Our customers machine five sides of a blank in one clamping on five-axis machining centres.
We want a low, self-centering vise, tightened by hand, for the zero-point plates they already own.

1. Volume: 800 a year.
2. Plate: it takes four studs of 20 h5, 22 mm long, on a 96 mm square. It grips each in a 90° V groove, 13 mm across at the bottom and 11 mm below the vise's underside.
3. Blanks: 10 to 300 mm between the jaws, gripped along at least 100 mm of jaw. The operator may reset the jaws by hand for long blanks.
4. Grip: an existing press dents two opposite faces in the lowest 3 mm of the blank. The dents are 6 mm apart, each for a tooth 0.4 mm high, 2.4 mm wide at the root and 1 mm at the tip. Undented blanks must be held too.
5. Centering: within ±0.02 mm of the plate's centre.
6. Clamping: at least 18 kN, from one person pulling no more than 250 N on a 400 mm torque wrench with a 15 mm socket. A 5 mm hexagon key is used for running in. The setting must hold with the wrench off.
7. Cutting force: up to 5 kN, horizontal, at the jaws.
8. Life: 50,000 clampings at full torque.
9. Size in use: at most 420 mm long and 140 mm wide, with the jaws' top no more than 100 mm above the plate.
10. Mass: at most 18 kg, so that one person can lift it.
11. Environment: coolant and steel chips. It must drain, and the jaws must come off for cleaning while the vise stays on the plate.
12. Accessory: our side stop fixes to a jaw with one M8 screw, on either side.
13. Cost: a premium product. Accuracy and life come before price, but not at any price.

## Design

**What one arm has to deliver**

1. **Torque and force.** 250 N × 0.4 m = 100 Nm. I design for 20 kN of clamping, which leaves margin over 18 kN. The 5 kN cut is a separate case: along the vise it tries to push both jaws and the work off centre together.

**Keeping the blank on centre**

2. **Two moving jaws on one spindle.** With a fixed jaw, a blank 0.1 mm wider moves the centre 0.05 mm, over twice the limit. One spindle with a left-hand and a right-hand thread moves both jaws equally. Its clamping pull closes on itself as tension between them.

3. **Hold the spindle in the middle.** Bearings at the ends would close the channel, so the jaws could not be wound off and turned round. A 300 mm blank then needs plain faces 294 mm apart and 46 mm of jaw behind each, 386 mm in all. Two 15 mm end plates and a 13 mm hexagon make 429 mm, over the limit. With a central bearing the base is 360 mm long and open at both ends. The jaws hold 6 to 275 mm one way round and 72 to 355 mm the other.

4. **Grind the centre true, with no adjuster.** The jaws' steps, plain faces and teeth are ground last, on their own spindle and base, from the studs. That removes the timing error of the threads. What remains at nominal play, if both threads keep the same lead, is about ±0.007 mm from spindle end play (0.020 mm less 0.006 mm of coating, halved), ±0.005 from the foot of the centre piece and ±0.005 from grinding: ±0.017 mm. The price is that jaws are replaced as a matched pair, ground on the vise they will serve.

**A thread that reaches the force and stays put**

5. **M20 x 1.5.** The work presses 50 mm above the spindle axis, so the jaws tilt and their guides rub. At friction 0.14 and 18 kN of clamping, the spindle must pull about 26 kN.
   - Torque is 2 × 25.8 kN × 1.78 mm = 92 Nm, so 100 Nm gives 19.6 kN of clamping. The 1.78 mm is thread lead plus friction.
   - A 20 x 4 trapezoidal thread would wind faster but needs about 100 Nm, with no margin.
   - The lead angle is 1.4°, far below the friction angle, so the setting holds.
   - The cost is patience: 3 mm of opening a turn, about 90 turns over the full stroke.

6. **Spindle strength.** With the best grease (friction 0.10) 100 Nm pulls 100 / (2 × 1.34 mm) = 37 kN, and the work sees about 29 kN. The 16.7 mm neck has 219 mm², so it carries 169 MPa in tension, and half the torque adds 55 MPa of shear. The R0.8 root at its collar raises these about 2.3 and 1.7 times, to some 420 MPa together, against a yield of 750 MPa. The swing of ±210 MPa is below the ±350 MPa or so that fatigue allows. Quenched and tempered 42CrMo4 suits this and needs no hardening after threading, which could distort the thread.

**Jaws that want to lift**

7. **Ribs under rails.** At 20 kN the tilting moment is 20 kN × 50 mm = 1000 Nm. The centres of pressure in the 45 mm foot lie about 36 mm apart, so the ribs pull up with 28 kN, 14 kN each, before guide friction adds about a tenth.
   - The base's rails are 12 mm thick with R1.5 roots. The jaws' ribs have R3 roots.
   - I estimate 640 MPa in the rail roots at 20 kN, and 930 MPa at 29 kN. That rules out a grey iron casting. Base and jaws are 16MnCr5, case-hardened.

8. **Guiding.** The foot has 0.04 mm of play between the rails and the ribs have 0.02 mm under them. A ball plunger in each rib presses on the groove's back and stops an empty jaw rattling. At ball height the groove widens by 1 mm a side toward each end, so the balls enter freely.

**Three millimetres of grip**

9. **Two stepped edges on each jaw.** A step 3 mm wide and 3 mm deep seats the blank. Above it stand 20 teeth at 6 mm pitch, 0.4 mm high. The lands between them meet the blank and limit the depth. The second edge serves when the jaw is turned round. The plain front face, or the back face with the jaw turned round, takes undented blanks, but while it is smooth it may not hold them under a 5 kN cut. Behind the teeth the jaw drops away, partly at 45°, to let a tilted tool in.

**Taking the cut without spoiling the centre**

10. **A split centre piece.** A 23 mm collar on the spindle runs in a race shared by body and cap. The ring in contact is 147 mm², so 5 kN gives 34 MPa. The body's foot sits in a pocket in the base with 0.01 mm of play along the spindle, and two M8 screws hold it from below. Body and cap are 42CrMo4, nitrided.

**Plate, coolant and chips**

11. **Studs.** Each has a 15.99 mm spigot in a 16 H6 seat and is held by an M10 threaded pin. The seat locates and the pin only pulls.

12. **Draining.** There are no seals. Coolant leaves by the open ends and by two side windows that break through the channel floor.

**Making 800 a year**

Forging or casting dies would not pay at this volume.
- **Base:** milled from flat bar, case-hardened, blackened, ground. The grooves run out at both ends for a T-slot cutter.
- **Jaws:** milled from block, tapped left- or right-hand, case-hardened, blackened, ground. Round reliefs in the step corners let the wheel run out.
- **Spindle:** turned from heat-treated bar, hexagon milled, key socket broached, collar ground to fit its own race with 0.015 to 0.020 mm of play, then titanium nitride coated. It has a centre hole at each end.
- **Centre body and cap:** milled, nitrided, ground and blackened. The race is ground with both together, and the foot to fit its own base's pocket with 0.005 to 0.010 mm of play. Spindle, centre piece and base then stay together as a set.
- **Studs:** turned, tapped, broached, case-hardened, ground, blackened.
- **Bought:** M10 x 25 threaded pins, M8 x 20 countersunk screws, M4 x 30 cap screws, 4 x 16 dowels, ball plungers.

**Assembly**

1. Set the threaded pins in the base with thread lock and screw on the studs.
2. Press the dowels into the centre body. Grease the collar, lay in the spindle, then fit the cap from above and its screws from below.
3. Lower this unit into the channel and fit the two M8 screws from below, with thread lock.
4. Press the plungers into the jaws.
5. Push a jaw in from each end up to the thread, then turn the spindle to draw both in together.
6. Grind the jaws in place, both ways round. Wash, grease and check the centre against the studs.

**Check against the brief**

1. Volume: about 16 a week, machined in lots; not shown until the hours to grind each set are worked out.
2. Plate: met, four studs of 20 h5, 22 mm long, on 96 mm, with a 90° groove 13 mm across and 11 mm down.
3. Blanks: met, 6 to 355 mm with the jaws turned round. The teeth span 116 mm.
4. Grip: dented blanks met. Undented blanks missed: under a 5 kN cut they need friction of 0.14 at 18 kN. Oily faces may give only 0.10, which holds 2 × 18 kN × 0.10 = 3.6 kN, and the cutter could throw the blank. Before release the plain front and back faces must be serrated, which marks the blank, and must hold an undented blank at 5 kN, with a margin, in a cutting test. Upright ridges 0.2 mm wide and 3 mm apart would not do: on 100 mm of the front face they spread 18 kN over 160 mm², about 110 MPa, too little to bite steel. It takes separate points. Their size, their wear over 50,000 clampings and how evenly they bite, which moves the centre, have to be worked out.
5. Centering: ±0.017 mm by addition at nominal play, before lead errors in the threads and the plate's own locating error; to be tested. That leaves 0.003 mm, used up if the two leads drift 0.006 mm apart over the stroke, so thread grinding or less play has to be settled before release. With parts taken at random, the spindle's end play could reach 0.021 mm and the foot's play 0.019 mm, which makes 0.0105 + 0.0095 + 0.005 = ±0.025 mm, a miss. So each collar and foot is ground to fit its own race and pocket, with no more than the nominal play.
6. Clamping: 92 Nm for 18 kN with greased threads and guides; to be tested. Dry, it misses, so the test must also set the greasing interval. Both wrench sizes and self-locking are met.
7. Cutting force: the centre piece carries it. Its post bends at 5 kN × 16 mm / 1250 mm³ = 64 MPa, at most doubled by the R2 root, against a yield of about 650 MPa; its hardened dowels see 100 MPa of shear. Holding dented work is to be tested; holding undented work is missed, as under 4.
8. Life: to be tested. The rail roots decide it, most of all with narrow work, where both jaws pull at one place. The root stress there must first be worked out against the case's fatigue strength; if it is too high, the rails need more thickness or larger root radii.
9. Size: met. Length is at most 365 mm up to a 300 mm blank and 375 mm at 355; width is 125 mm and height 89 mm.
10. Mass: met, 15.8 kg.
11. Environment: met. The jaws slide off the ends, but the open threads need wiping and greasing.
12. Side stop: met, M8 on both sides of each jaw.
13. Cost: not costed, so not shown; prices for 800 sets, matched grinding included, are needed before release.

Trade-offs, and what stays open:
- Nothing pulls the jaws down. The work seat rises an estimated 0.07 mm at 20 kN, so work must be clamped to the same torque each time.
- There is no outer stop, so the jaws can be wound off by mistake. A loose jaw could slide out of a tilted vise onto a foot, so before release each end of the channel must get a catch, opened by hand, that keeps it on the base; cleaning then takes a little longer. The catch must take hold only once the jaw has left the thread, or the spindle could break it and the jaws could not overhang the base for the longest blanks. This is missed so far. A jaw leaves the thread with about 23 mm of its foot still in the channel, or 18 mm when turned round, and how a catch takes hold within that length, either way round, has to be worked out.
- A jaw that catches one turn late shifts the centre by 0.75 mm. The operator must check both jaws against the 5 mm scale engraved on the base's sides after refitting. A 1.5 mm lag is easy to overlook there, so the base must still get a pair of fine lines that both jaws meet together.

The model does not yet include the serrations on the plain front and back faces, the fine lines or the catches at the channel ends.

design.py (build123d, millimetres) builds the pieces and their assembly, and ends with product, the parts list, where each made piece names the folder of its shop programs. Its other words: bodies: what moves as one, the first standing still; joins: how the copies of a body hold; joints: a tree, each at 0 in the pose drawn; stops: copies that meet at the end of a range; couples: gears, screws, belts and cables; order: each copy with the way it comes from, and how far; show: about six seconds of the product at work; stands: false if it is held, hung or bolted down; mounted: what a wall, door or bench holds; comes_out: pulls right out; carries: the load of its use; yearly: how many are made in a year; spec: the ratings, loads, sizes and flows of such a product; tolerances: datums, sizes and fits that matter, by piece.

FILE: design.py
"""Self-centering 5-axis vise, 125 jaws on a 360 base, with studs for a 96 zero-point plate."""

import math

from build123d import *


# Base; heights count from its underside
BASE_L, BASE_W, BASE_H = 360, 125, 57
BASE_CORNER, TOP_EDGE, EDGE = 10, 1, 0.5
CHANNEL_W, FLOOR_W, FLOOR_Z, FLOOR_R = 66, 64, 18, 4
RAIL_T, RAIL_EDGE = 12, 1.5
MOUTH = 1  # chamfer round both ends of the channel, which leads the jaws in
GROOVE_H, GROOVE_SPAN = 13, 82
GROOVE_TOP = BASE_H - RAIL_T
RAIL_R = 1.5  # roots under the rails, which hold the jaws down
RAMP_L, RAMP_H, RAMP_DEPTH = 20, 6, 1  # lead-in for the plungers, flat instead of conical
NOTCH_L, NOTCH = 26, 4
NOTCH_R = 1.5  # the notch ends keep the ball mill's radius instead of a square corner
WINDOW_L, WINDOW_H, WINDOW_Z = 41, 16, 12
WINDOW_DEPTH = 38  # breaks through the channel's floor and drains it
POCKET_L, POCKET_W, POCKET_R, POCKET_Z = 56, 42, 8, WINDOW_Z  # locates the centre body both ways
SCALE_END, SCALE_STEP, SCALE_TOP = 160, 5, 55
LONG_TICK, SHORT_TICK, TICK_W, TICK_ANGLE = 4.5, 2, 0.5, 60

# Zero-point studs: zero 96, four of 20 on a 96 square
STUD_GRID, STUD_D, STUD_L = 96, 20, 22
HEAD_D, WAIST_D, WAIST_R, STUD_EDGE = 19.5, 13, 1.5, 1
COLLAR_H = 4
SEAT_D, SEAT_DEPTH, SEAT_EDGE = 16, 6, 0.7  # 16 H6
SPIGOT_H, SPIGOT_PLAY = 5.5, 0.01
PIN_D, PIN_L, PIN_CORE = 10, 25, 8.5  # ISO 4026 M10x25
SEAT_TAP, SEAT_DRILL, PIN_Z = 22, 28, -5.5  # the pins are set to this height and locked
STUD_TAP, STUD_DRILL = 8, 12
STUD_KEY, STUD_SOCKET, STUD_PILOT = 8.1, 7, 8.2  # for an ISO 2936 key of 8

# Spindle: M20x1.5, left-hand at the hexagon end, right-hand at the other, so that clockwise closes
AXIS_Z = 38
SPINDLE_L, THREAD_D, PITCH = 364, 20, 1.5
THREAD_FROM, THREAD_TO, CORE_D = 11, 171, 17.6
CREST_TO = 169.5  # the same at both ends, so that both jaws catch together
HEX_AF, HEX_D, END_D = 14.9, 17, 14.6  # for a 15 socket
PLAIN_END = BASE_L / 2
HEX_END = SPINDLE_L - PLAIN_END
KEY_AF, KEY_DEPTH, KEY_PILOT, KEY_DRILL = 5.1, 6, 5.2, 9  # for an ISO 2936 key of 5
CENTRE_D = 6.5  # 60 degree centre holes
CENTRE_DEPTH = CENTRE_D / 2 / math.tan(math.radians(30))
BORE_D, NECK_PLAY, NECK_R = 17, 0.3, 0.8  # the nuts centre the spindle, the neck runs clear
THRUST_D, END_PLAY = 23, 0.02  # a collar inside the centre piece holds it endwise; the coat takes 0.006 of the play

# Centre piece, split on the spindle's axis
POST_L, POST_W, POST_TOP, POST_EDGE = 15, 36, 56, 0.8
RACE_D, RACE_W = 23.5, 5  # the collar bears all round, in body and cap
GREASE_D, GREASE_W = 18.5, 7  # holds grease and clears the collar's roots
FLANGE_L, FLANGE_W = POCKET_L - 0.01, POCKET_W - 0.3  # a push fit along the spindle
FLANGE_H, FLANGE_R, ROOT_R = 10, 9, 2
FLANGE_SCREWS = [(-19, 0), (19, 0)]
CSK_D, CSK_L, CSK_HEAD, CSK_HOLE, CSK_SUNK = 8, 20, 17.92, 9, 0.5  # ISO 10642 M8x20
CAP_SCREWS = [(-4, -14.5), (4, 14.5)]
SCREW_D, SCREW_L, SCREW_HOLE, CBORE_D, CBORE_DEPTH = 4, 30, 4.3, 8, 4.5  # ISO 4762 M4x30, 12.9
CAP_TAP, CAP_DRILL, CAP_CORE = 10, 13, 3.3
DOWELS = [(-x, y) for x, y in CAP_SCREWS]  # pass the cap's half of the thrust to the body
DOWEL_D, DOWEL_L, DOWEL_C = 4, 16, 0.63  # ISO 8734 4 m6 x 16
DOWEL_SEAT, DOWEL_VENT, DOWEL_ROOM = 10, 2.5, 7  # its seat in the body, the vent under it, its room in the cap
DOWEL_SLIP = DOWEL_D + 0.01  # 4 F6 in the cap

# Jaws; x counts back from the plain face, z from the sole
OPENING = 166  # between the plain faces
MAX_OPENING = 269  # tails flush with the base's ends, 275 at the inner teeth; turned round, the jaws hold 72 to 355 at the outer teeth
JAW_L, JAW_W, JAW_H, JAW_CORNER = 46, 125, 32, 9
BAR_L, STEP = 13, 3
STEP_Z = JAW_H - STEP
SHELF_X, SHELF_Z, TAIL_H, TAIL_EDGE = 22.5, 18, 8, 0.8
SLOPE_X = SHELF_X + SHELF_Z - TAIL_H
SETBACK, SETBACK_H = 1, 4
RELIEF_D = 2
RELIEFS = [(STEP, STEP_Z, 135), (BAR_L - STEP, STEP_Z, 45), (BAR_L, SHELF_Z, 45)]  # x, z, the way it opens
TOOTH_PITCH, TEETH = 6, 20
TOOTH_H, TOOTH_BASE, TOOTH_TIP = 0.4, 2.4, 1
JAW_TICK, JAW_TICK_STEP, JAW_TICK_INSET, JAW_TICK_ANGLE = 0.7, 3, 0.6, 90
STOP_X, STOP_Z, STOP_D = 9.5, 8.5, 8  # M8 for a work stop
STOP_TAP, STOP_DRILL, STOP_CORE = 12, 16, 6.8
GUIDE_PLAY, RIB_PLAY, RIB_SPAN, RIB_H = 0.04, 0.02, 80, 12.5
RIB_R, SOLE_R = 3, 1.5  # roots of the hold-down ribs and of the sole
RIB_EDGE = 0.8  # clears the rails' roots
GUIDE, RIB_TOP, RIB_Z = (CHANNEL_W - GUIDE_PLAY) / 2, -RAIL_T - RIB_PLAY, -RAIL_T - RIB_H
NUT_Z = AXIS_Z - BASE_H
NUT_L, NUT_W, NUT_BOTTOM, NUT_EDGE, NUT_R = 30, 34, -33, 4, 1
NUT_FRONT = (JAW_L - NUT_L) / 2
SOCKET_D, SOCKET_DEPTH = 24, 6  # lets the socket onto the hexagon under a reversed jaw
RECESS_W, RECESS_R = 43, 5.5  # clears the centre piece, either way round
PLUNGER_D, PLUNGER_L, BALL_D, BALL_STROKE = 6, 7, 5, 1.6
PLUNGER_TIGHT, RIM_D, RIM_H = 0.05, 6.5, 1
PLUNGER_SEAT, PLUNGER_CORE, PLUNGER_DRILL, RIM_SEAT = 7.5, 5.8, 9, 7

UP = (Align.CENTER, Align.CENTER, Align.MIN)
DOWN = (Align.CENTER, Align.CENTER, Align.MAX)
STUDS = [(i * STUD_GRID / 2, j * STUD_GRID / 2) for j in (-1, 1) for i in (-1, 1)]
THRUST_W, NECK_D = RACE_W - END_PLAY, BORE_D - NECK_PLAY
POST_H, CAP_H = AXIS_Z - POCKET_Z, POST_TOP - AXIS_Z


def vee_depth(angle):
    return TICK_W / 2 / math.tan(math.radians(angle / 2))


def tick(length, angle):
    """An engraved vee along x, under z = 0."""
    with BuildPart(mode=Mode.PRIVATE) as vee:
        with BuildSketch():
            SlotCenterToCenter(length, TICK_W)
        extrude(amount=-0.9 * vee_depth(angle), taper=angle / 2)
    return vee.part


def hexagon(across_flats):
    """Its corners, with a flat toward +x."""
    r = across_flats / math.sqrt(3)
    return [(r * math.cos(math.radians(a)), r * math.sin(math.radians(a))) for a in range(30, 390, 60)]


def make_base():
    long_tick, short_tick = tick(LONG_TICK, TICK_ANGLE), tick(SHORT_TICK, TICK_ANGLE)
    with BuildPart() as notch:
        Box(NOTCH_L, 2 * NOTCH, 2 * NOTCH, align=UP)
        fillet(notch.edges().filter_by(Axis.Y).group_by(Axis.Z)[0], NOTCH_R)
    with BuildPart() as base:
        with BuildSketch() as plan:
            Rectangle(BASE_L, BASE_W)
            chamfer(plan.vertices(), BASE_CORNER)
        extrude(amount=BASE_H)
        chamfer(base.edges().group_by(Axis.Z)[-1], TOP_EDGE)
        chamfer(base.edges().group_by(Axis.Z)[0], EDGE)

        # channel and guide grooves, their mouths, and the chamfers of rails and ledges
        with BuildSketch(Plane.YZ) as channel:
            with Locations((0, FLOOR_Z)):
                RectangleRounded(FLOOR_W, BASE_H - FLOOR_Z, FLOOR_R, align=(Align.CENTER, Align.MIN))
            with Locations((0, BASE_H)):
                Rectangle(CHANNEL_W, 2 * RAIL_T)
            with Locations((0, GROOVE_TOP - GROOVE_H / 2)):
                Rectangle(GROOVE_SPAN, GROOVE_H)
            fillet([channel.vertices().sort_by_distance((s * GROOVE_SPAN / 2, GROOVE_TOP))[0] for s in (-1, 1)], RAIL_R)
        extrude(amount=BASE_L / 2, both=True, mode=Mode.SUBTRACT)
        mouth = extrude(channel.sketch, amount=MOUTH, taper=-45, mode=Mode.PRIVATE)
        with PolarLocations(BASE_L / 2 - MOUTH, 2):
            add(mouth, mode=Mode.SUBTRACT)
        with BuildSketch(Plane.YZ):
            for width, z, size in ((CHANNEL_W, BASE_H, RAIL_EDGE), (FLOOR_W, GROOVE_TOP - GROOVE_H, EDGE)):
                with Locations((-width / 2, z), (width / 2, z)):
                    RegularPolygon(size, 4)
        extrude(amount=BASE_L / 2, both=True, mode=Mode.SUBTRACT)
        with BuildSketch(Plane.XY.offset(AXIS_Z)):
            x, y = BASE_L / 2, GROOVE_SPAN / 2
            Polygon((x - RAMP_L, -y), (x, -y - RAMP_DEPTH), (x, y + RAMP_DEPTH), (x - RAMP_L, y), align=None)
            mirror(about=Plane.YZ)
        extrude(amount=RAMP_H / 2, both=True, mode=Mode.SUBTRACT)
        with PolarLocations(0, 2), Locations(Location((0, (CHANNEL_W + NOTCH) / 2, BASE_H - NOTCH / 2), (45, 0, 0))):
            add(notch.part, mode=Mode.SUBTRACT)

        # centre pocket and chip windows
        with BuildSketch(Plane.XY.offset(POCKET_Z)):
            RectangleRounded(POCKET_L, POCKET_W, POCKET_R)
        extrude(amount=FLOOR_Z - POCKET_Z, mode=Mode.SUBTRACT)
        sides = [Plane.XZ.rotated((0, 0, turn)).offset(BASE_W / 2) for turn in (0, 180)]
        with BuildSketch(*sides), Locations((0, WINDOW_Z)):
            SlotOverall(WINDOW_L, WINDOW_H)
        extrude(amount=-WINDOW_DEPTH, mode=Mode.SUBTRACT)

        # stud seats and countersinks, from below
        with Locations(Rotation(180, 0, 0)):
            with Locations(*STUDS):
                CounterSinkHole(SEAT_D / 2, SEAT_D / 2 + SEAT_EDGE, SEAT_DEPTH, 90)
                CounterBoreHole(PIN_CORE / 2, PIN_D / 2, SEAT_TAP, SEAT_DRILL)
            with Locations(*FLANGE_SCREWS):
                CounterSinkHole(CSK_HOLE / 2, CSK_HEAD / 2 + CSK_SUNK, POCKET_Z, 90)

        # the scale
        tens = SCALE_END // SCALE_STEP
        for vee, length, count in ((long_tick, LONG_TICK, tens + 1), (short_tick, SHORT_TICK, tens)):
            with Locations(*sides), Locations((0, SCALE_TOP - length / 2)), GridLocations(2 * SCALE_STEP, 0, count, 1):
                add(vee, rotation=(0, 0, 90), mode=Mode.SUBTRACT)
    return base.part


def make_jaw():
    """Both jaws have this shape; they differ in the hand of their thread."""
    land = BAR_L - 2 * STEP
    edge_tick, centre_tick = tick(JAW_TICK, JAW_TICK_ANGLE), tick(land - 2 * JAW_TICK_INSET, JAW_TICK_ANGLE)
    with BuildPart() as recess:
        with BuildSketch():
            RectangleRounded(NUT_L, RECESS_W, RECESS_R)
        extrude(amount=NUT_BOTTOM)
        fillet(recess.edges().group_by(Axis.Z)[-1], NUT_R)
    with BuildPart() as jaw:
        with BuildSketch(Plane.XZ):
            Polygon((SETBACK, 0), (JAW_L, 0), (JAW_L, TAIL_H), (SLOPE_X, TAIL_H), (SHELF_X, SHELF_Z), (BAR_L, SHELF_Z),
                    (BAR_L, STEP_Z), (BAR_L - STEP, JAW_H), (STEP, JAW_H), (0, STEP_Z), (0, SETBACK_H + SETBACK),
                    (SETBACK, SETBACK_H), align=None)
        extrude(amount=JAW_W / 2, both=True)
        chamfer(jaw.edges().filter_by(Axis.Z).group_by(Axis.X)[-1], JAW_CORNER)
        chamfer(jaw.edges().filter_by_position(Axis.X, JAW_L - JAW_CORNER + 1, JAW_L + 1).group_by(Axis.Z)[-1], TAIL_EDGE)

        # both steps, which leave a row of teeth along each top edge
        with BuildSketch(Plane.XY.offset(STEP_Z)), Locations((BAR_L / 2, 0)):
            Rectangle(BAR_L, JAW_W)
            Rectangle(land, JAW_W, mode=Mode.SUBTRACT)
            with PolarLocations(land / 2, 2), GridLocations(0, TOOTH_PITCH, 1, TEETH):
                Polygon((0, -TOOTH_BASE / 2), (TOOTH_H, -TOOTH_TIP / 2), (TOOTH_H, TOOTH_TIP / 2), (0, TOOTH_BASE / 2),
                        align=None, mode=Mode.SUBTRACT)
        extrude(amount=STEP, mode=Mode.SUBTRACT)
        with BuildSketch(Plane.XZ):
            for x, z, way in RELIEFS:
                with Locations(Location((x, z), way)), Locations((STEP / 2, 0)):
                    SlotCenterToCenter(STEP, RELIEF_D)
        extrude(amount=JAW_W / 2, both=True, mode=Mode.SUBTRACT)

        # foot: guide between the rails, ribs under them, nut in the middle
        with BuildSketch(Plane.YZ.offset(SETBACK)) as foot:
            Polygon((0, 1), (0, NUT_BOTTOM), (NUT_W / 2 - NUT_EDGE, NUT_BOTTOM), (NUT_W / 2, NUT_BOTTOM + NUT_EDGE),
                    (NUT_W / 2, RIB_Z), (RIB_SPAN / 2, RIB_Z), (RIB_SPAN / 2, RIB_TOP), (GUIDE, RIB_TOP), (GUIDE, 0),
                    (RIB_SPAN / 2, 0), (RIB_SPAN / 2, 1), align=None)
            fillet(foot.vertices().sort_by_distance((NUT_W / 2, RIB_Z))[0], NUT_R)
            fillet(foot.vertices().sort_by_distance((GUIDE, 0))[0], SOLE_R)
            chamfer(foot.vertices().sort_by_distance((RIB_SPAN / 2, RIB_TOP))[0], RIB_EDGE)
            with Locations((GUIDE, RIB_TOP + RIB_R)):
                Circle(RIB_R, mode=Mode.SUBTRACT)
            mirror(about=Plane.YZ)
        extrude(amount=JAW_L - SETBACK, dir=(1, 0, 0))
        with Locations((JAW_L / 2, 0)), GridLocations(2 * NUT_L, 0, 2, 1):
            add(recess.part, mode=Mode.SUBTRACT)
        with Locations(Location((NUT_FRONT, 0, NUT_Z), (0, -90, 0))):
            CounterBoreHole(THREAD_D / 2, SOCKET_D / 2, SOCKET_DEPTH, NUT_L)
        fillet(jaw.edges().sort_by_distance((NUT_FRONT + SOCKET_DEPTH, SOCKET_D / 2, NUT_Z)).filter_by(GeomType.CIRCLE)[0], NUT_R)
        for x, turn in ((NUT_FRONT + SOCKET_DEPTH, -90), (NUT_FRONT + NUT_L, 90)):
            with Locations(Location((x, 0, NUT_Z), (0, turn, 0))):
                Cone(THREAD_D / 2, THREAD_D / 2 + EDGE, EDGE, align=DOWN, mode=Mode.SUBTRACT)

        # work stop threads and plunger seats
        for s in (-1, 1):
            with Locations(Location((STOP_X, s * JAW_W / 2, STOP_Z), (-90 * s, 0, 0))):
                CounterBoreHole(STOP_CORE / 2, STOP_D / 2, STOP_TAP, STOP_DRILL)
            with Locations(Location((JAW_L / 2, s * RIB_SPAN / 2, NUT_Z), (-90 * s, 0, 0))):
                CounterBoreHole(PLUNGER_CORE / 2, PLUNGER_D / 2, PLUNGER_SEAT, PLUNGER_DRILL)
                Hole(RIM_SEAT / 2, RIM_H)

        # scale
        with Locations((BAR_L / 2, 0, JAW_H)):
            with GridLocations(land - 2 * JAW_TICK_INSET - JAW_TICK, (TEETH + 1) * JAW_TICK_STEP, 2, 2):
                with GridLocations(0, JAW_TICK_STEP, 1, TEETH):
                    add(edge_tick, mode=Mode.SUBTRACT)
            add(centre_tick, mode=Mode.SUBTRACT)
    return jaw.part


def spindle_outline(end, d):
    """Half the spindle, from an end of diameter d to the neck, as (radius, distance from the middle)."""
    neck, crest = NECK_D / 2, THREAD_D / 2
    return [(END_D / 2, end), (d / 2, end - (d - END_D) / 2), (d / 2, CREST_TO + crest - d / 2), (crest, CREST_TO),
            (crest, THREAD_FROM + crest - neck), (neck, THREAD_FROM)]


def make_spindle():
    """Along z, the hexagon at +z."""
    with BuildPart() as spindle:
        for end, d, turn in ((HEX_END, HEX_D, 0), (PLAIN_END, CORE_D, 180)):
            with BuildSketch(Plane.XZ.rotated((turn, 0, 0))) as half:
                Polygon((0, end - CENTRE_DEPTH), (CENTRE_D / 2, end), *spindle_outline(end, d),
                        (NECK_D / 2, THRUST_W / 2), (THRUST_D / 2, THRUST_W / 2), (THRUST_D / 2, 0), (0, 0), align=None)
                fillet(half.vertices().sort_by_distance((NECK_D / 2, THRUST_W / 2))[0], NECK_R)
            revolve()
        with BuildSketch(Plane.XY.offset(HEX_END)):
            Circle(THREAD_D)
            Polygon(*hexagon(HEX_AF), align=None, mode=Mode.SUBTRACT)
        extrude(amount=THREAD_TO - HEX_END, mode=Mode.SUBTRACT)
        with Locations((0, 0, HEX_END)):
            Hole(KEY_PILOT / 2, KEY_DRILL)
        with BuildSketch(Plane.XY.offset(HEX_END)):
            RegularPolygon(KEY_AF / 2, 6, major_radius=False)
        extrude(amount=-KEY_DEPTH, mode=Mode.SUBTRACT)
    return spindle.part


def thrust_seat():
    """The room for the spindle's neck and collar, along x."""
    with BuildPart(mode=Mode.PRIVATE) as room:
        for d, length in ((BORE_D, POST_L), (GREASE_D, GREASE_W), (RACE_D, RACE_W)):
            Cylinder(d / 2, length, rotation=(0, 90, 0))
    return room.part


def make_centre_body():
    seat = thrust_seat()
    with BuildPart() as body:
        with BuildSketch():
            RectangleRounded(FLANGE_L, FLANGE_W, FLANGE_R)
        extrude(amount=FLANGE_H)
        chamfer(body.edges().group_by(Axis.Z)[0], EDGE)
        with BuildSketch() as post:
            Rectangle(POST_L, POST_W)
            chamfer(post.vertices(), POST_EDGE)
        extrude(amount=POST_H)
        fillet(body.faces().filter_by(Axis.Z).sort_by(Axis.Z)[1].inner_wires()[0].edges(), ROOT_R)
        with Locations((0, 0, POST_H)):
            add(seat, mode=Mode.SUBTRACT)
            with Locations(*DOWELS):
                CounterBoreHole(DOWEL_VENT / 2, DOWEL_D / 2, DOWEL_SEAT)
        with Locations(*FLANGE_SCREWS):
            Hole(CSK_D / 2)
        with Locations(*CAP_SCREWS), Locations(Rotation(180, 0, 0)):
            CounterBoreHole(SCREW_HOLE / 2, CBORE_D / 2, CBORE_DEPTH)
    return body.part


def make_centre_cap():
    seat = thrust_seat()
    with BuildPart() as cap:
        with BuildSketch() as post:
            Rectangle(POST_L, POST_W)
            chamfer(post.vertices(), POST_EDGE)
        extrude(amount=CAP_H)
        chamfer(cap.edges().group_by(Axis.Z)[-1], EDGE)
        add(seat, mode=Mode.SUBTRACT)
        with Locations(*CAP_SCREWS), Locations(Rotation(180, 0, 0)):
            CounterBoreHole(CAP_CORE / 2, SCREW_D / 2, CAP_TAP, CAP_DRILL)
        with Locations(*DOWELS), Locations(Rotation(180, 0, 0)):
            Hole(DOWEL_SLIP / 2, DOWEL_ROOM)
    return cap.part


def stud_outline():
    """From the spigot's end to the head's, as (radius, z); the collar bears on z = 0."""
    spigot, collar, head, waist = (SEAT_D - SPIGOT_PLAY) / 2, STUD_D / 2, HEAD_D / 2, WAIST_D / 2
    apex = waist - WAIST_R * (math.sqrt(2) - 1)
    return [(spigot - EDGE, SPIGOT_H), (spigot, SPIGOT_H - EDGE), (spigot, 0), (collar, 0), (collar, -COLLAR_H),
            (head, -COLLAR_H - EDGE), (head, -STUD_L / 2 + head - apex), (apex, -STUD_L / 2),
            (head, -STUD_L / 2 - head + apex), (head, STUD_EDGE - STUD_L), (head - STUD_EDGE, -STUD_L)]


def make_stud():
    with BuildPart() as stud:
        with BuildSketch(Plane.XZ) as section:
            Polygon((0, -STUD_L), *reversed(stud_outline()), (0, SPIGOT_H), align=None)
            fillet(section.vertices().sort_by_distance((WAIST_D / 2, -STUD_L / 2))[0], WAIST_R)
            fillet(section.vertices().sort_by_distance((SEAT_D / 2, 0))[0], EDGE)
        revolve()
        Hole(STUD_PILOT / 2)
        with Locations((0, 0, SPIGOT_H)):
            CounterBoreHole(PIN_CORE / 2, PIN_D / 2, SPIGOT_H + STUD_TAP, SPIGOT_H + STUD_DRILL)
        with BuildSketch(Plane.XY.offset(-STUD_L)):
            RegularPolygon(STUD_KEY / 2, 6, major_radius=False)
        extrude(amount=STUD_SOCKET, mode=Mode.SUBTRACT)
    return stud.part


def make_threaded_pin():
    with BuildPart() as pin:
        Cylinder(PIN_D / 2, PIN_L, align=DOWN)
        chamfer(pin.edges().group_by(Axis.Z)[0], 0.6)
        with BuildSketch():
            RegularPolygon(2.5, 6, major_radius=False)
        extrude(amount=-6, mode=Mode.SUBTRACT)
    return pin.part


def make_centre_screw():
    with BuildPart() as screw:
        Cylinder(CSK_D / 2, CSK_L, align=DOWN)
        chamfer(screw.edges().group_by(Axis.Z)[0], 0.8)
        Cone(CSK_D / 2, CSK_HEAD / 2, (CSK_HEAD - CSK_D) / 2, align=DOWN)
        with BuildSketch():
            RegularPolygon(2.5, 6, major_radius=False)
        extrude(amount=-3.5, mode=Mode.SUBTRACT)
    return screw.part


def make_cap_screw():
    with BuildPart() as screw:
        Cylinder(SCREW_D / 2, SCREW_L, align=DOWN)
        chamfer(screw.edges().group_by(Axis.Z)[0], 0.5)
        Cylinder(7 / 2, SCREW_D, align=UP)
        with BuildSketch(Plane.XY.offset(SCREW_D)):
            RegularPolygon(1.5, 6, major_radius=False)
        extrude(amount=-2.2, mode=Mode.SUBTRACT)
    return screw.part


def make_dowel():
    with BuildPart() as dowel:
        with Locations((0, 0, DOWEL_C)):
            Cylinder(DOWEL_D / 2, DOWEL_L - DOWEL_C, align=UP)
        fillet(dowel.edges().sort_by(Axis.Z)[-1], 0.08 * DOWEL_D)
        Cone(DOWEL_D / 2 - DOWEL_C * math.tan(math.radians(15)), DOWEL_D / 2, DOWEL_C, align=UP)
    return dowel.part


def make_plunger_body():
    """The nose lies on z = 0; its rolled lip keeps the ball."""
    with BuildPart() as body:
        with BuildSketch(Plane.XZ):
            sleeve, room, lip = (PLUNGER_D + PLUNGER_TIGHT) / 2, BALL_D / 2 + 0.05, BALL_D / 2 - 0.15
            Polygon((0, -PLUNGER_L), (sleeve - EDGE, -PLUNGER_L), (sleeve, EDGE - PLUNGER_L), (sleeve, -RIM_H), (RIM_D / 2, -RIM_H),
                    (RIM_D / 2, 0), (lip, 0), (room, -EDGE), (room, 1 - PLUNGER_L), (0, 1 - PLUNGER_L), align=None)
        revolve()
    return body.part


def make_plunger_ball():
    """Pressed in by the back of the groove."""
    with BuildPart() as ball:
        with Locations((0, 0, (GROOVE_SPAN - RIB_SPAN - BALL_D) / 2)):
            Sphere(BALL_D / 2)
    return ball.part


if __name__ == "__main__":
    jaw, stud, pin = make_jaw(), make_stud(), make_threaded_pin()
    centre_screw, cap_screw, dowel = make_centre_screw(), make_cap_screw(), make_dowel()
    plunger_body, plunger_ball = make_plunger_body(), make_plunger_ball()
    base = Location((0, 0, STUD_L))
    left = base * Location((-OPENING / 2, 0, BASE_H), (0, 0, 180))
    right = base * Location((OPENING / 2, 0, BASE_H))
    plungers = [side * Location((JAW_L / 2, s * RIB_SPAN / 2, NUT_Z), (-90 * s, 0, 0)) for side in (left, right) for s in (-1, 1)]
    assembly = Compound(children=[
        base * make_base(),  # Base-1
        left * jaw,  # Left jaw-1
        right * jaw,  # Right jaw-1
        base * Location((0, 0, AXIS_Z), (0, -90, 0)) * make_spindle(),  # Spindle-1
        base * Location((0, 0, POCKET_Z)) * make_centre_body(),  # Centre body-1
        base * Location((0, 0, AXIS_Z)) * make_centre_cap(),  # Centre cap-1
        *[base * Location(at) * stud for at in STUDS],  # Stud
        *[base * Location((*at, PIN_Z), (180, 0, 0)) * pin for at in STUDS],  # Threaded pin, thread lock
        *[base * Location((*at, CSK_SUNK), (180, 0, 0)) * centre_screw for at in FLANGE_SCREWS],  # Centre screw, thread lock
        *[base * Location((*at, POCKET_Z + CBORE_DEPTH), (180, 0, 0)) * cap_screw for at in CAP_SCREWS],  # Cap screw
        *[base * Location((*at, AXIS_Z - DOWEL_SEAT)) * dowel for at in DOWELS],  # Dowel
        *[place * plunger_body for place in plungers],  # Plunger body
        *[place * plunger_ball for place in plungers],  # Plunger ball
    ])

CASE_STEEL, ALLOY_STEEL = "case-hardening steel 16MnCr5", "alloy steel 42CrMo4"
PLUNGER = f"smooth press-in ball plunger {PLUNGER_D} x {PLUNGER_L}, stroke {BALL_STROKE}, 6 to 12 N"
SHUT, OPEN = -OPENING / 2, (MAX_OPENING - OPENING) / 2  # each jaw's clamping travel
RUN_OFF = SHUT + THREAD_TO - NUT_FRONT - SOCKET_DEPTH - 2 * PITCH  # its last turn on the thread
DEGREES = 360 / PITCH  # of the spindle for 1 mm of a jaw
AXIS = [0, 0, STUD_L + AXIS_Z]
NUT = {"male": False, "d": THREAD_D, "pitch": PITCH, "from": [NUT_FRONT + SOCKET_DEPTH, 0, NUT_Z], "to": [NUT_FRONT + NUT_L, 0, NUT_Z]}


def copies(name, count):
    return [f"{name}-{n + 1}" for n in range(count)]


def plunger_step(n, side):
    return {"put": [f"Plunger body-{n}", f"Plunger ball-{n}"], "from": [0, side, 0], "travel": 35}


def faces(band, *points):
    return [{"at": list(at), "place": band} for at in points]


def seat_bands(z, dowel_z, d, fit):
    """The thrust faces and dowel holes of body or cap."""
    return faces(0.004, *[(s * RACE_W / 2, 0, z) for s in (1, -1)]) + [{"at": [*at, dowel_z], "d": d, "size": fit, "position": 0.008} for at in DOWELS]


RING_R = (GREASE_D + THRUST_D) / 4  # the middle of the thrust faces
FLANK_Z = (RIB_TOP + 2 * RIB_R - SOLE_R) / 2  # the middle of the guide flanks
# The jaws are a matched pair. Their steps, plain faces and teeth are ground last, on their own spindle and base and
# from its studs, which takes out what is left of the threads' timing: the vise centres within 0.02 with no adjuster.
JAW_BANDS = {"datums": [[JAW_L / 2, RIB_SPAN / 2, 0], [JAW_L / 2, -GUIDE, FLANK_Z], [0, 0, SHELF_Z]], "features": [
    {"at": [JAW_L / 2, 0, NUT_Z], "d": THREAD_D, "position": 0.1},
    *faces(0.008, *[(JAW_L / 2, s * GUIDE, FLANK_Z) for s in (1, -1)]),
    *faces(0.004, *[(JAW_L / 2, s * (GUIDE + 4), z) for s in (1, -1) for z in (0, RIB_TOP)]),
    *faces(0.005, (1, 0, STEP_Z), (BAR_L - 1, 0, STEP_Z), (STEP, 0, JAW_H - 1), (BAR_L - STEP, 0, JAW_H - 1),
           (0, 0, SHELF_Z), (BAR_L, 0, STEP_Z - STEP))]}

product = {
    "name": "Self-centering 5-axis machine vise",
    "yearly": 800,
    "pieces": {
        # the base's corners and the jaws' slopes are not ground and stay black too
        "Base": {"folder": "base", "material": CASE_STEEL, "finish": "ground steel", "inside": "blackened steel"},
        "Left jaw": {"folder": "left_jaw", "material": CASE_STEEL, "finish": "ground steel", "inside": "blackened steel", "threads": [{**NUT, "left": True}]},
        "Right jaw": {"folder": "right_jaw", "material": CASE_STEEL, "finish": "ground steel", "inside": "blackened steel", "threads": [NUT]},
        "Spindle": {"folder": "spindle", "material": ALLOY_STEEL, "finish": "gold pvd", "threads": [
            {"male": True, "d": THREAD_D, "pitch": PITCH, "from": [0, 0, s * THREAD_FROM], "to": [0, 0, s * THREAD_TO], "left": s > 0} for s in (1, -1)]},
        "Centre body": {"folder": "centre_body", "material": ALLOY_STEEL, "finish": "blackened steel"},
        "Centre cap": {"folder": "centre_cap", "material": ALLOY_STEEL, "finish": "blackened steel"},
        "Stud": {"folder": "stud", "material": CASE_STEEL, "finish": "blackened steel"},
        "Threaded pin, thread lock": {"bought": f"ISO4026 M{PIN_D}x{PIN_L}", "finish": "blackened steel"},
        "Centre screw, thread lock": {"bought": f"ISO10642 M{CSK_D}x{CSK_L}", "finish": "blackened steel"},
        "Cap screw": {"bought": f"ISO4762 M{SCREW_D}x{SCREW_L}", "finish": "blackened steel"},
        "Dowel": {"bought": f"hardened dowel pin {DOWEL_D} m6 x {DOWEL_L}, steel, ISO 8734", "material": "hardened steel, 60 HRC", "finish": "ground steel", "grams": 1.58},
        "Plunger body": {"bought": PLUNGER, "material": "stainless steel", "finish": "stainless steel", "grams": 0.6},
        "Plunger ball": {"bought": PLUNGER, "material": "hardened steel", "finish": "hardened steel", "grams": 0.5},
    },
    "bodies": {
        "frame": ["Base-1"],
        "spindle": ["Spindle-1"],
        # each ball can spring in its plunger; the groove holds it at one depth
        "left jaw": ["Left jaw-1", "Plunger body-1", "Plunger ball-1", "Plunger body-2", "Plunger ball-2"],
        "right jaw": ["Right jaw-1", "Plunger body-3", "Plunger ball-3", "Plunger body-4", "Plunger ball-4"],
    },
    "joins": [[f"Plunger body-{n}", "Left jaw-1" if n < 3 else "Right jaw-1", "press"] for n in (1, 2, 3, 4)]
    + [[dowel, "Centre body-1", "press"] for dowel in copies("Dowel", 2)],
    "joints": [
        # no outer stop: the jaws leave the thread, pull out and can go back turned round, while the spindle turns on
        {"name": "spindle", "type": "hinge", "on": "frame", "moves": "spindle", "at": AXIS, "axis": [-1, 0, 0], "range": [SHUT * DEGREES, RUN_OFF * DEGREES]},
        {"name": "left jaw", "type": "slide", "on": "frame", "moves": "left jaw", "at": [-(OPENING + JAW_L) / 2, *AXIS[1:]], "axis": [-1, 0, 0], "range": [SHUT, RUN_OFF], "comes_out": True},
        {"name": "right jaw", "type": "slide", "on": "frame", "moves": "right jaw", "at": [(OPENING + JAW_L) / 2, *AXIS[1:]], "axis": [1, 0, 0], "range": [SHUT, RUN_OFF], "comes_out": True},
    ],
    "couples": [
        {"follows": "left jaw", "drive": "spindle", "ratio": 1 / DEGREES, "between": ["Left jaw-1", "Spindle-1"], "left": True},
        {"follows": "right jaw", "drive": "spindle", "ratio": 1 / DEGREES, "between": ["Right jaw-1", "Spindle-1"]},
    ],
    "stops": [{"joint": "spindle", "at": SHUT * DEGREES, "between": ["Left jaw-1", "Right jaw-1"]}],
    "order": [
        {"put": ["Base-1"]},
        {"put": copies("Threaded pin, thread lock", 4), "from": [0, 0, -1], "travel": 30},
        {"put": copies("Stud", 4), "from": [0, 0, -1], "travel": 30},
        {"group": "spindle unit", "steps": [
            {"put": ["Centre body-1"]},
            {"put": copies("Dowel", 2), "from": [0, 0, 1], "travel": 15},
            {"put": ["Spindle-1"], "from": [0, 0, 1], "travel": 30},  # collar, threads and guides get molybdenum disulphide grease
            {"put": ["Centre cap-1"], "from": [0, 0, 1], "travel": 30},
            {"put": copies("Cap screw", 2), "from": [0, 0, -1], "travel": 45}]},
        {"put": ["@spindle unit"], "from": [0, 0, 1], "travel": 60},
        {"put": copies("Centre screw, thread lock", 2), "from": [0, 0, -1], "travel": 50},
        {"group": "left", "steps": [{"put": ["Left jaw-1"]}, plunger_step(1, 1), plunger_step(2, -1)]},
        {"group": "right", "steps": [{"put": ["Right jaw-1"]}, plunger_step(3, -1), plunger_step(4, 1)]},
        # both jaws are pushed up to the thread, then drawn in together by turning the spindle
        {"put": ["@left"], "from": [-1, 0, 0], "travel": 110},
        {"put": ["@right"], "from": [1, 0, 0], "travel": 110},
    ],
    "show": [
        {"move": {"spindle": SHUT * DEGREES}, "seconds": 2},
        {"move": {"spindle": OPEN * DEGREES}, "seconds": 3},
        {"move": {"spindle": 0}, "seconds": 1.5},
    ],
    "carries": [{"on": ["Left jaw-1", "Right jaw-1"], "newtons": 5000, "way": [1, 0, 0]}],  # cutting force
    "stands": False,
    "mounted": copies("Stud", 4),
    "tolerances": {
        "Base": {"general": "ISO 2768-mK", "datums": [[0, 0, 0], [0, -CHANNEL_W / 2, BASE_H - RAIL_T / 2]],
                 "features": [{"at": [*at, SEAT_DEPTH / 2], "d": SEAT_D, "size": "H6", "position": 0.011} for at in STUDS]
                 + [{"at": [*at, POCKET_Z - 2], "d": CSK_HOLE, "position": 0.1} for at in FLANGE_SCREWS]
                 + faces(0.005, *[(s * POCKET_L / 2, 0, FLOOR_Z - 3) for s in (1, -1)])
                 + faces(0.008, *[(BASE_L / 4, s * CHANNEL_W / 2, BASE_H - RAIL_T / 2) for s in (1, -1)])
                 + faces(0.006, *[(BASE_L / 4, s * (CHANNEL_W / 2 + 4), z) for s in (1, -1) for z in (BASE_H, GROOVE_TOP)])},
        "Left jaw": JAW_BANDS,
        "Right jaw": JAW_BANDS,
        "Stud": {"features": [{"at": [0, 0, SPIGOT_H / 2], "d": SEAT_D - SPIGOT_PLAY, "size": [0, 0.008]},
                              {"at": [0, 0, -COLLAR_H / 2], "d": STUD_D, "size": "h5"}]},
        "Spindle": {"features": faces(0.003, *[(RING_R, 0, s * THRUST_W / 2) for s in (1, -1)])},
        "Centre body": {"features": [{"at": [*at, FLANGE_H / 2], "d": CSK_D, "position": 0.1} for at in FLANGE_SCREWS]
                        + seat_bands(POST_H - RING_R, POST_H - DOWEL_SEAT / 2, DOWEL_D, "JS6")
                        + faces(0.004, *[(s * FLANGE_L / 2, 0, FLANGE_H / 2) for s in (1, -1)])},
        "Centre cap": {"features": seat_bands(RING_R, DOWEL_ROOM / 2, DOWEL_SLIP, [0, 0.008])},
    },
    "spec": {
        "size": [SPINDLE_L, BASE_W, STUD_L + BASE_H + JAW_H],
        "grams": 15800,
        "mates": [["Base-1", "zero 96 studs"], ["Left jaw-1", "M8"], ["Right jaw-1", "M8"]],
        # travel: the clamping stroke; rated: the torque wrench's setting, with greased threads and guides
        "work": [{"drive": "spindle", "by": "arm", "out": side, "travel": MAX_OPENING / 2, "newtons": 20000, "rated": 100000} for side in ("left jaw", "right jaw")],
        "loads": [
            {"joint": "spindle", "newton_metres": 100},
            {"on": "Left jaw-1", "newtons": 20000, "way": [-1, 0, 0], "at": [-OPENING / 2 - STEP, 0, STUD_L + BASE_H + JAW_H - 1]},
            {"on": "Right jaw-1", "newtons": 20000, "way": [1, 0, 0], "at": [OPENING / 2 + STEP, 0, STUD_L + BASE_H + JAW_H - 1]},
        ],
    },
}
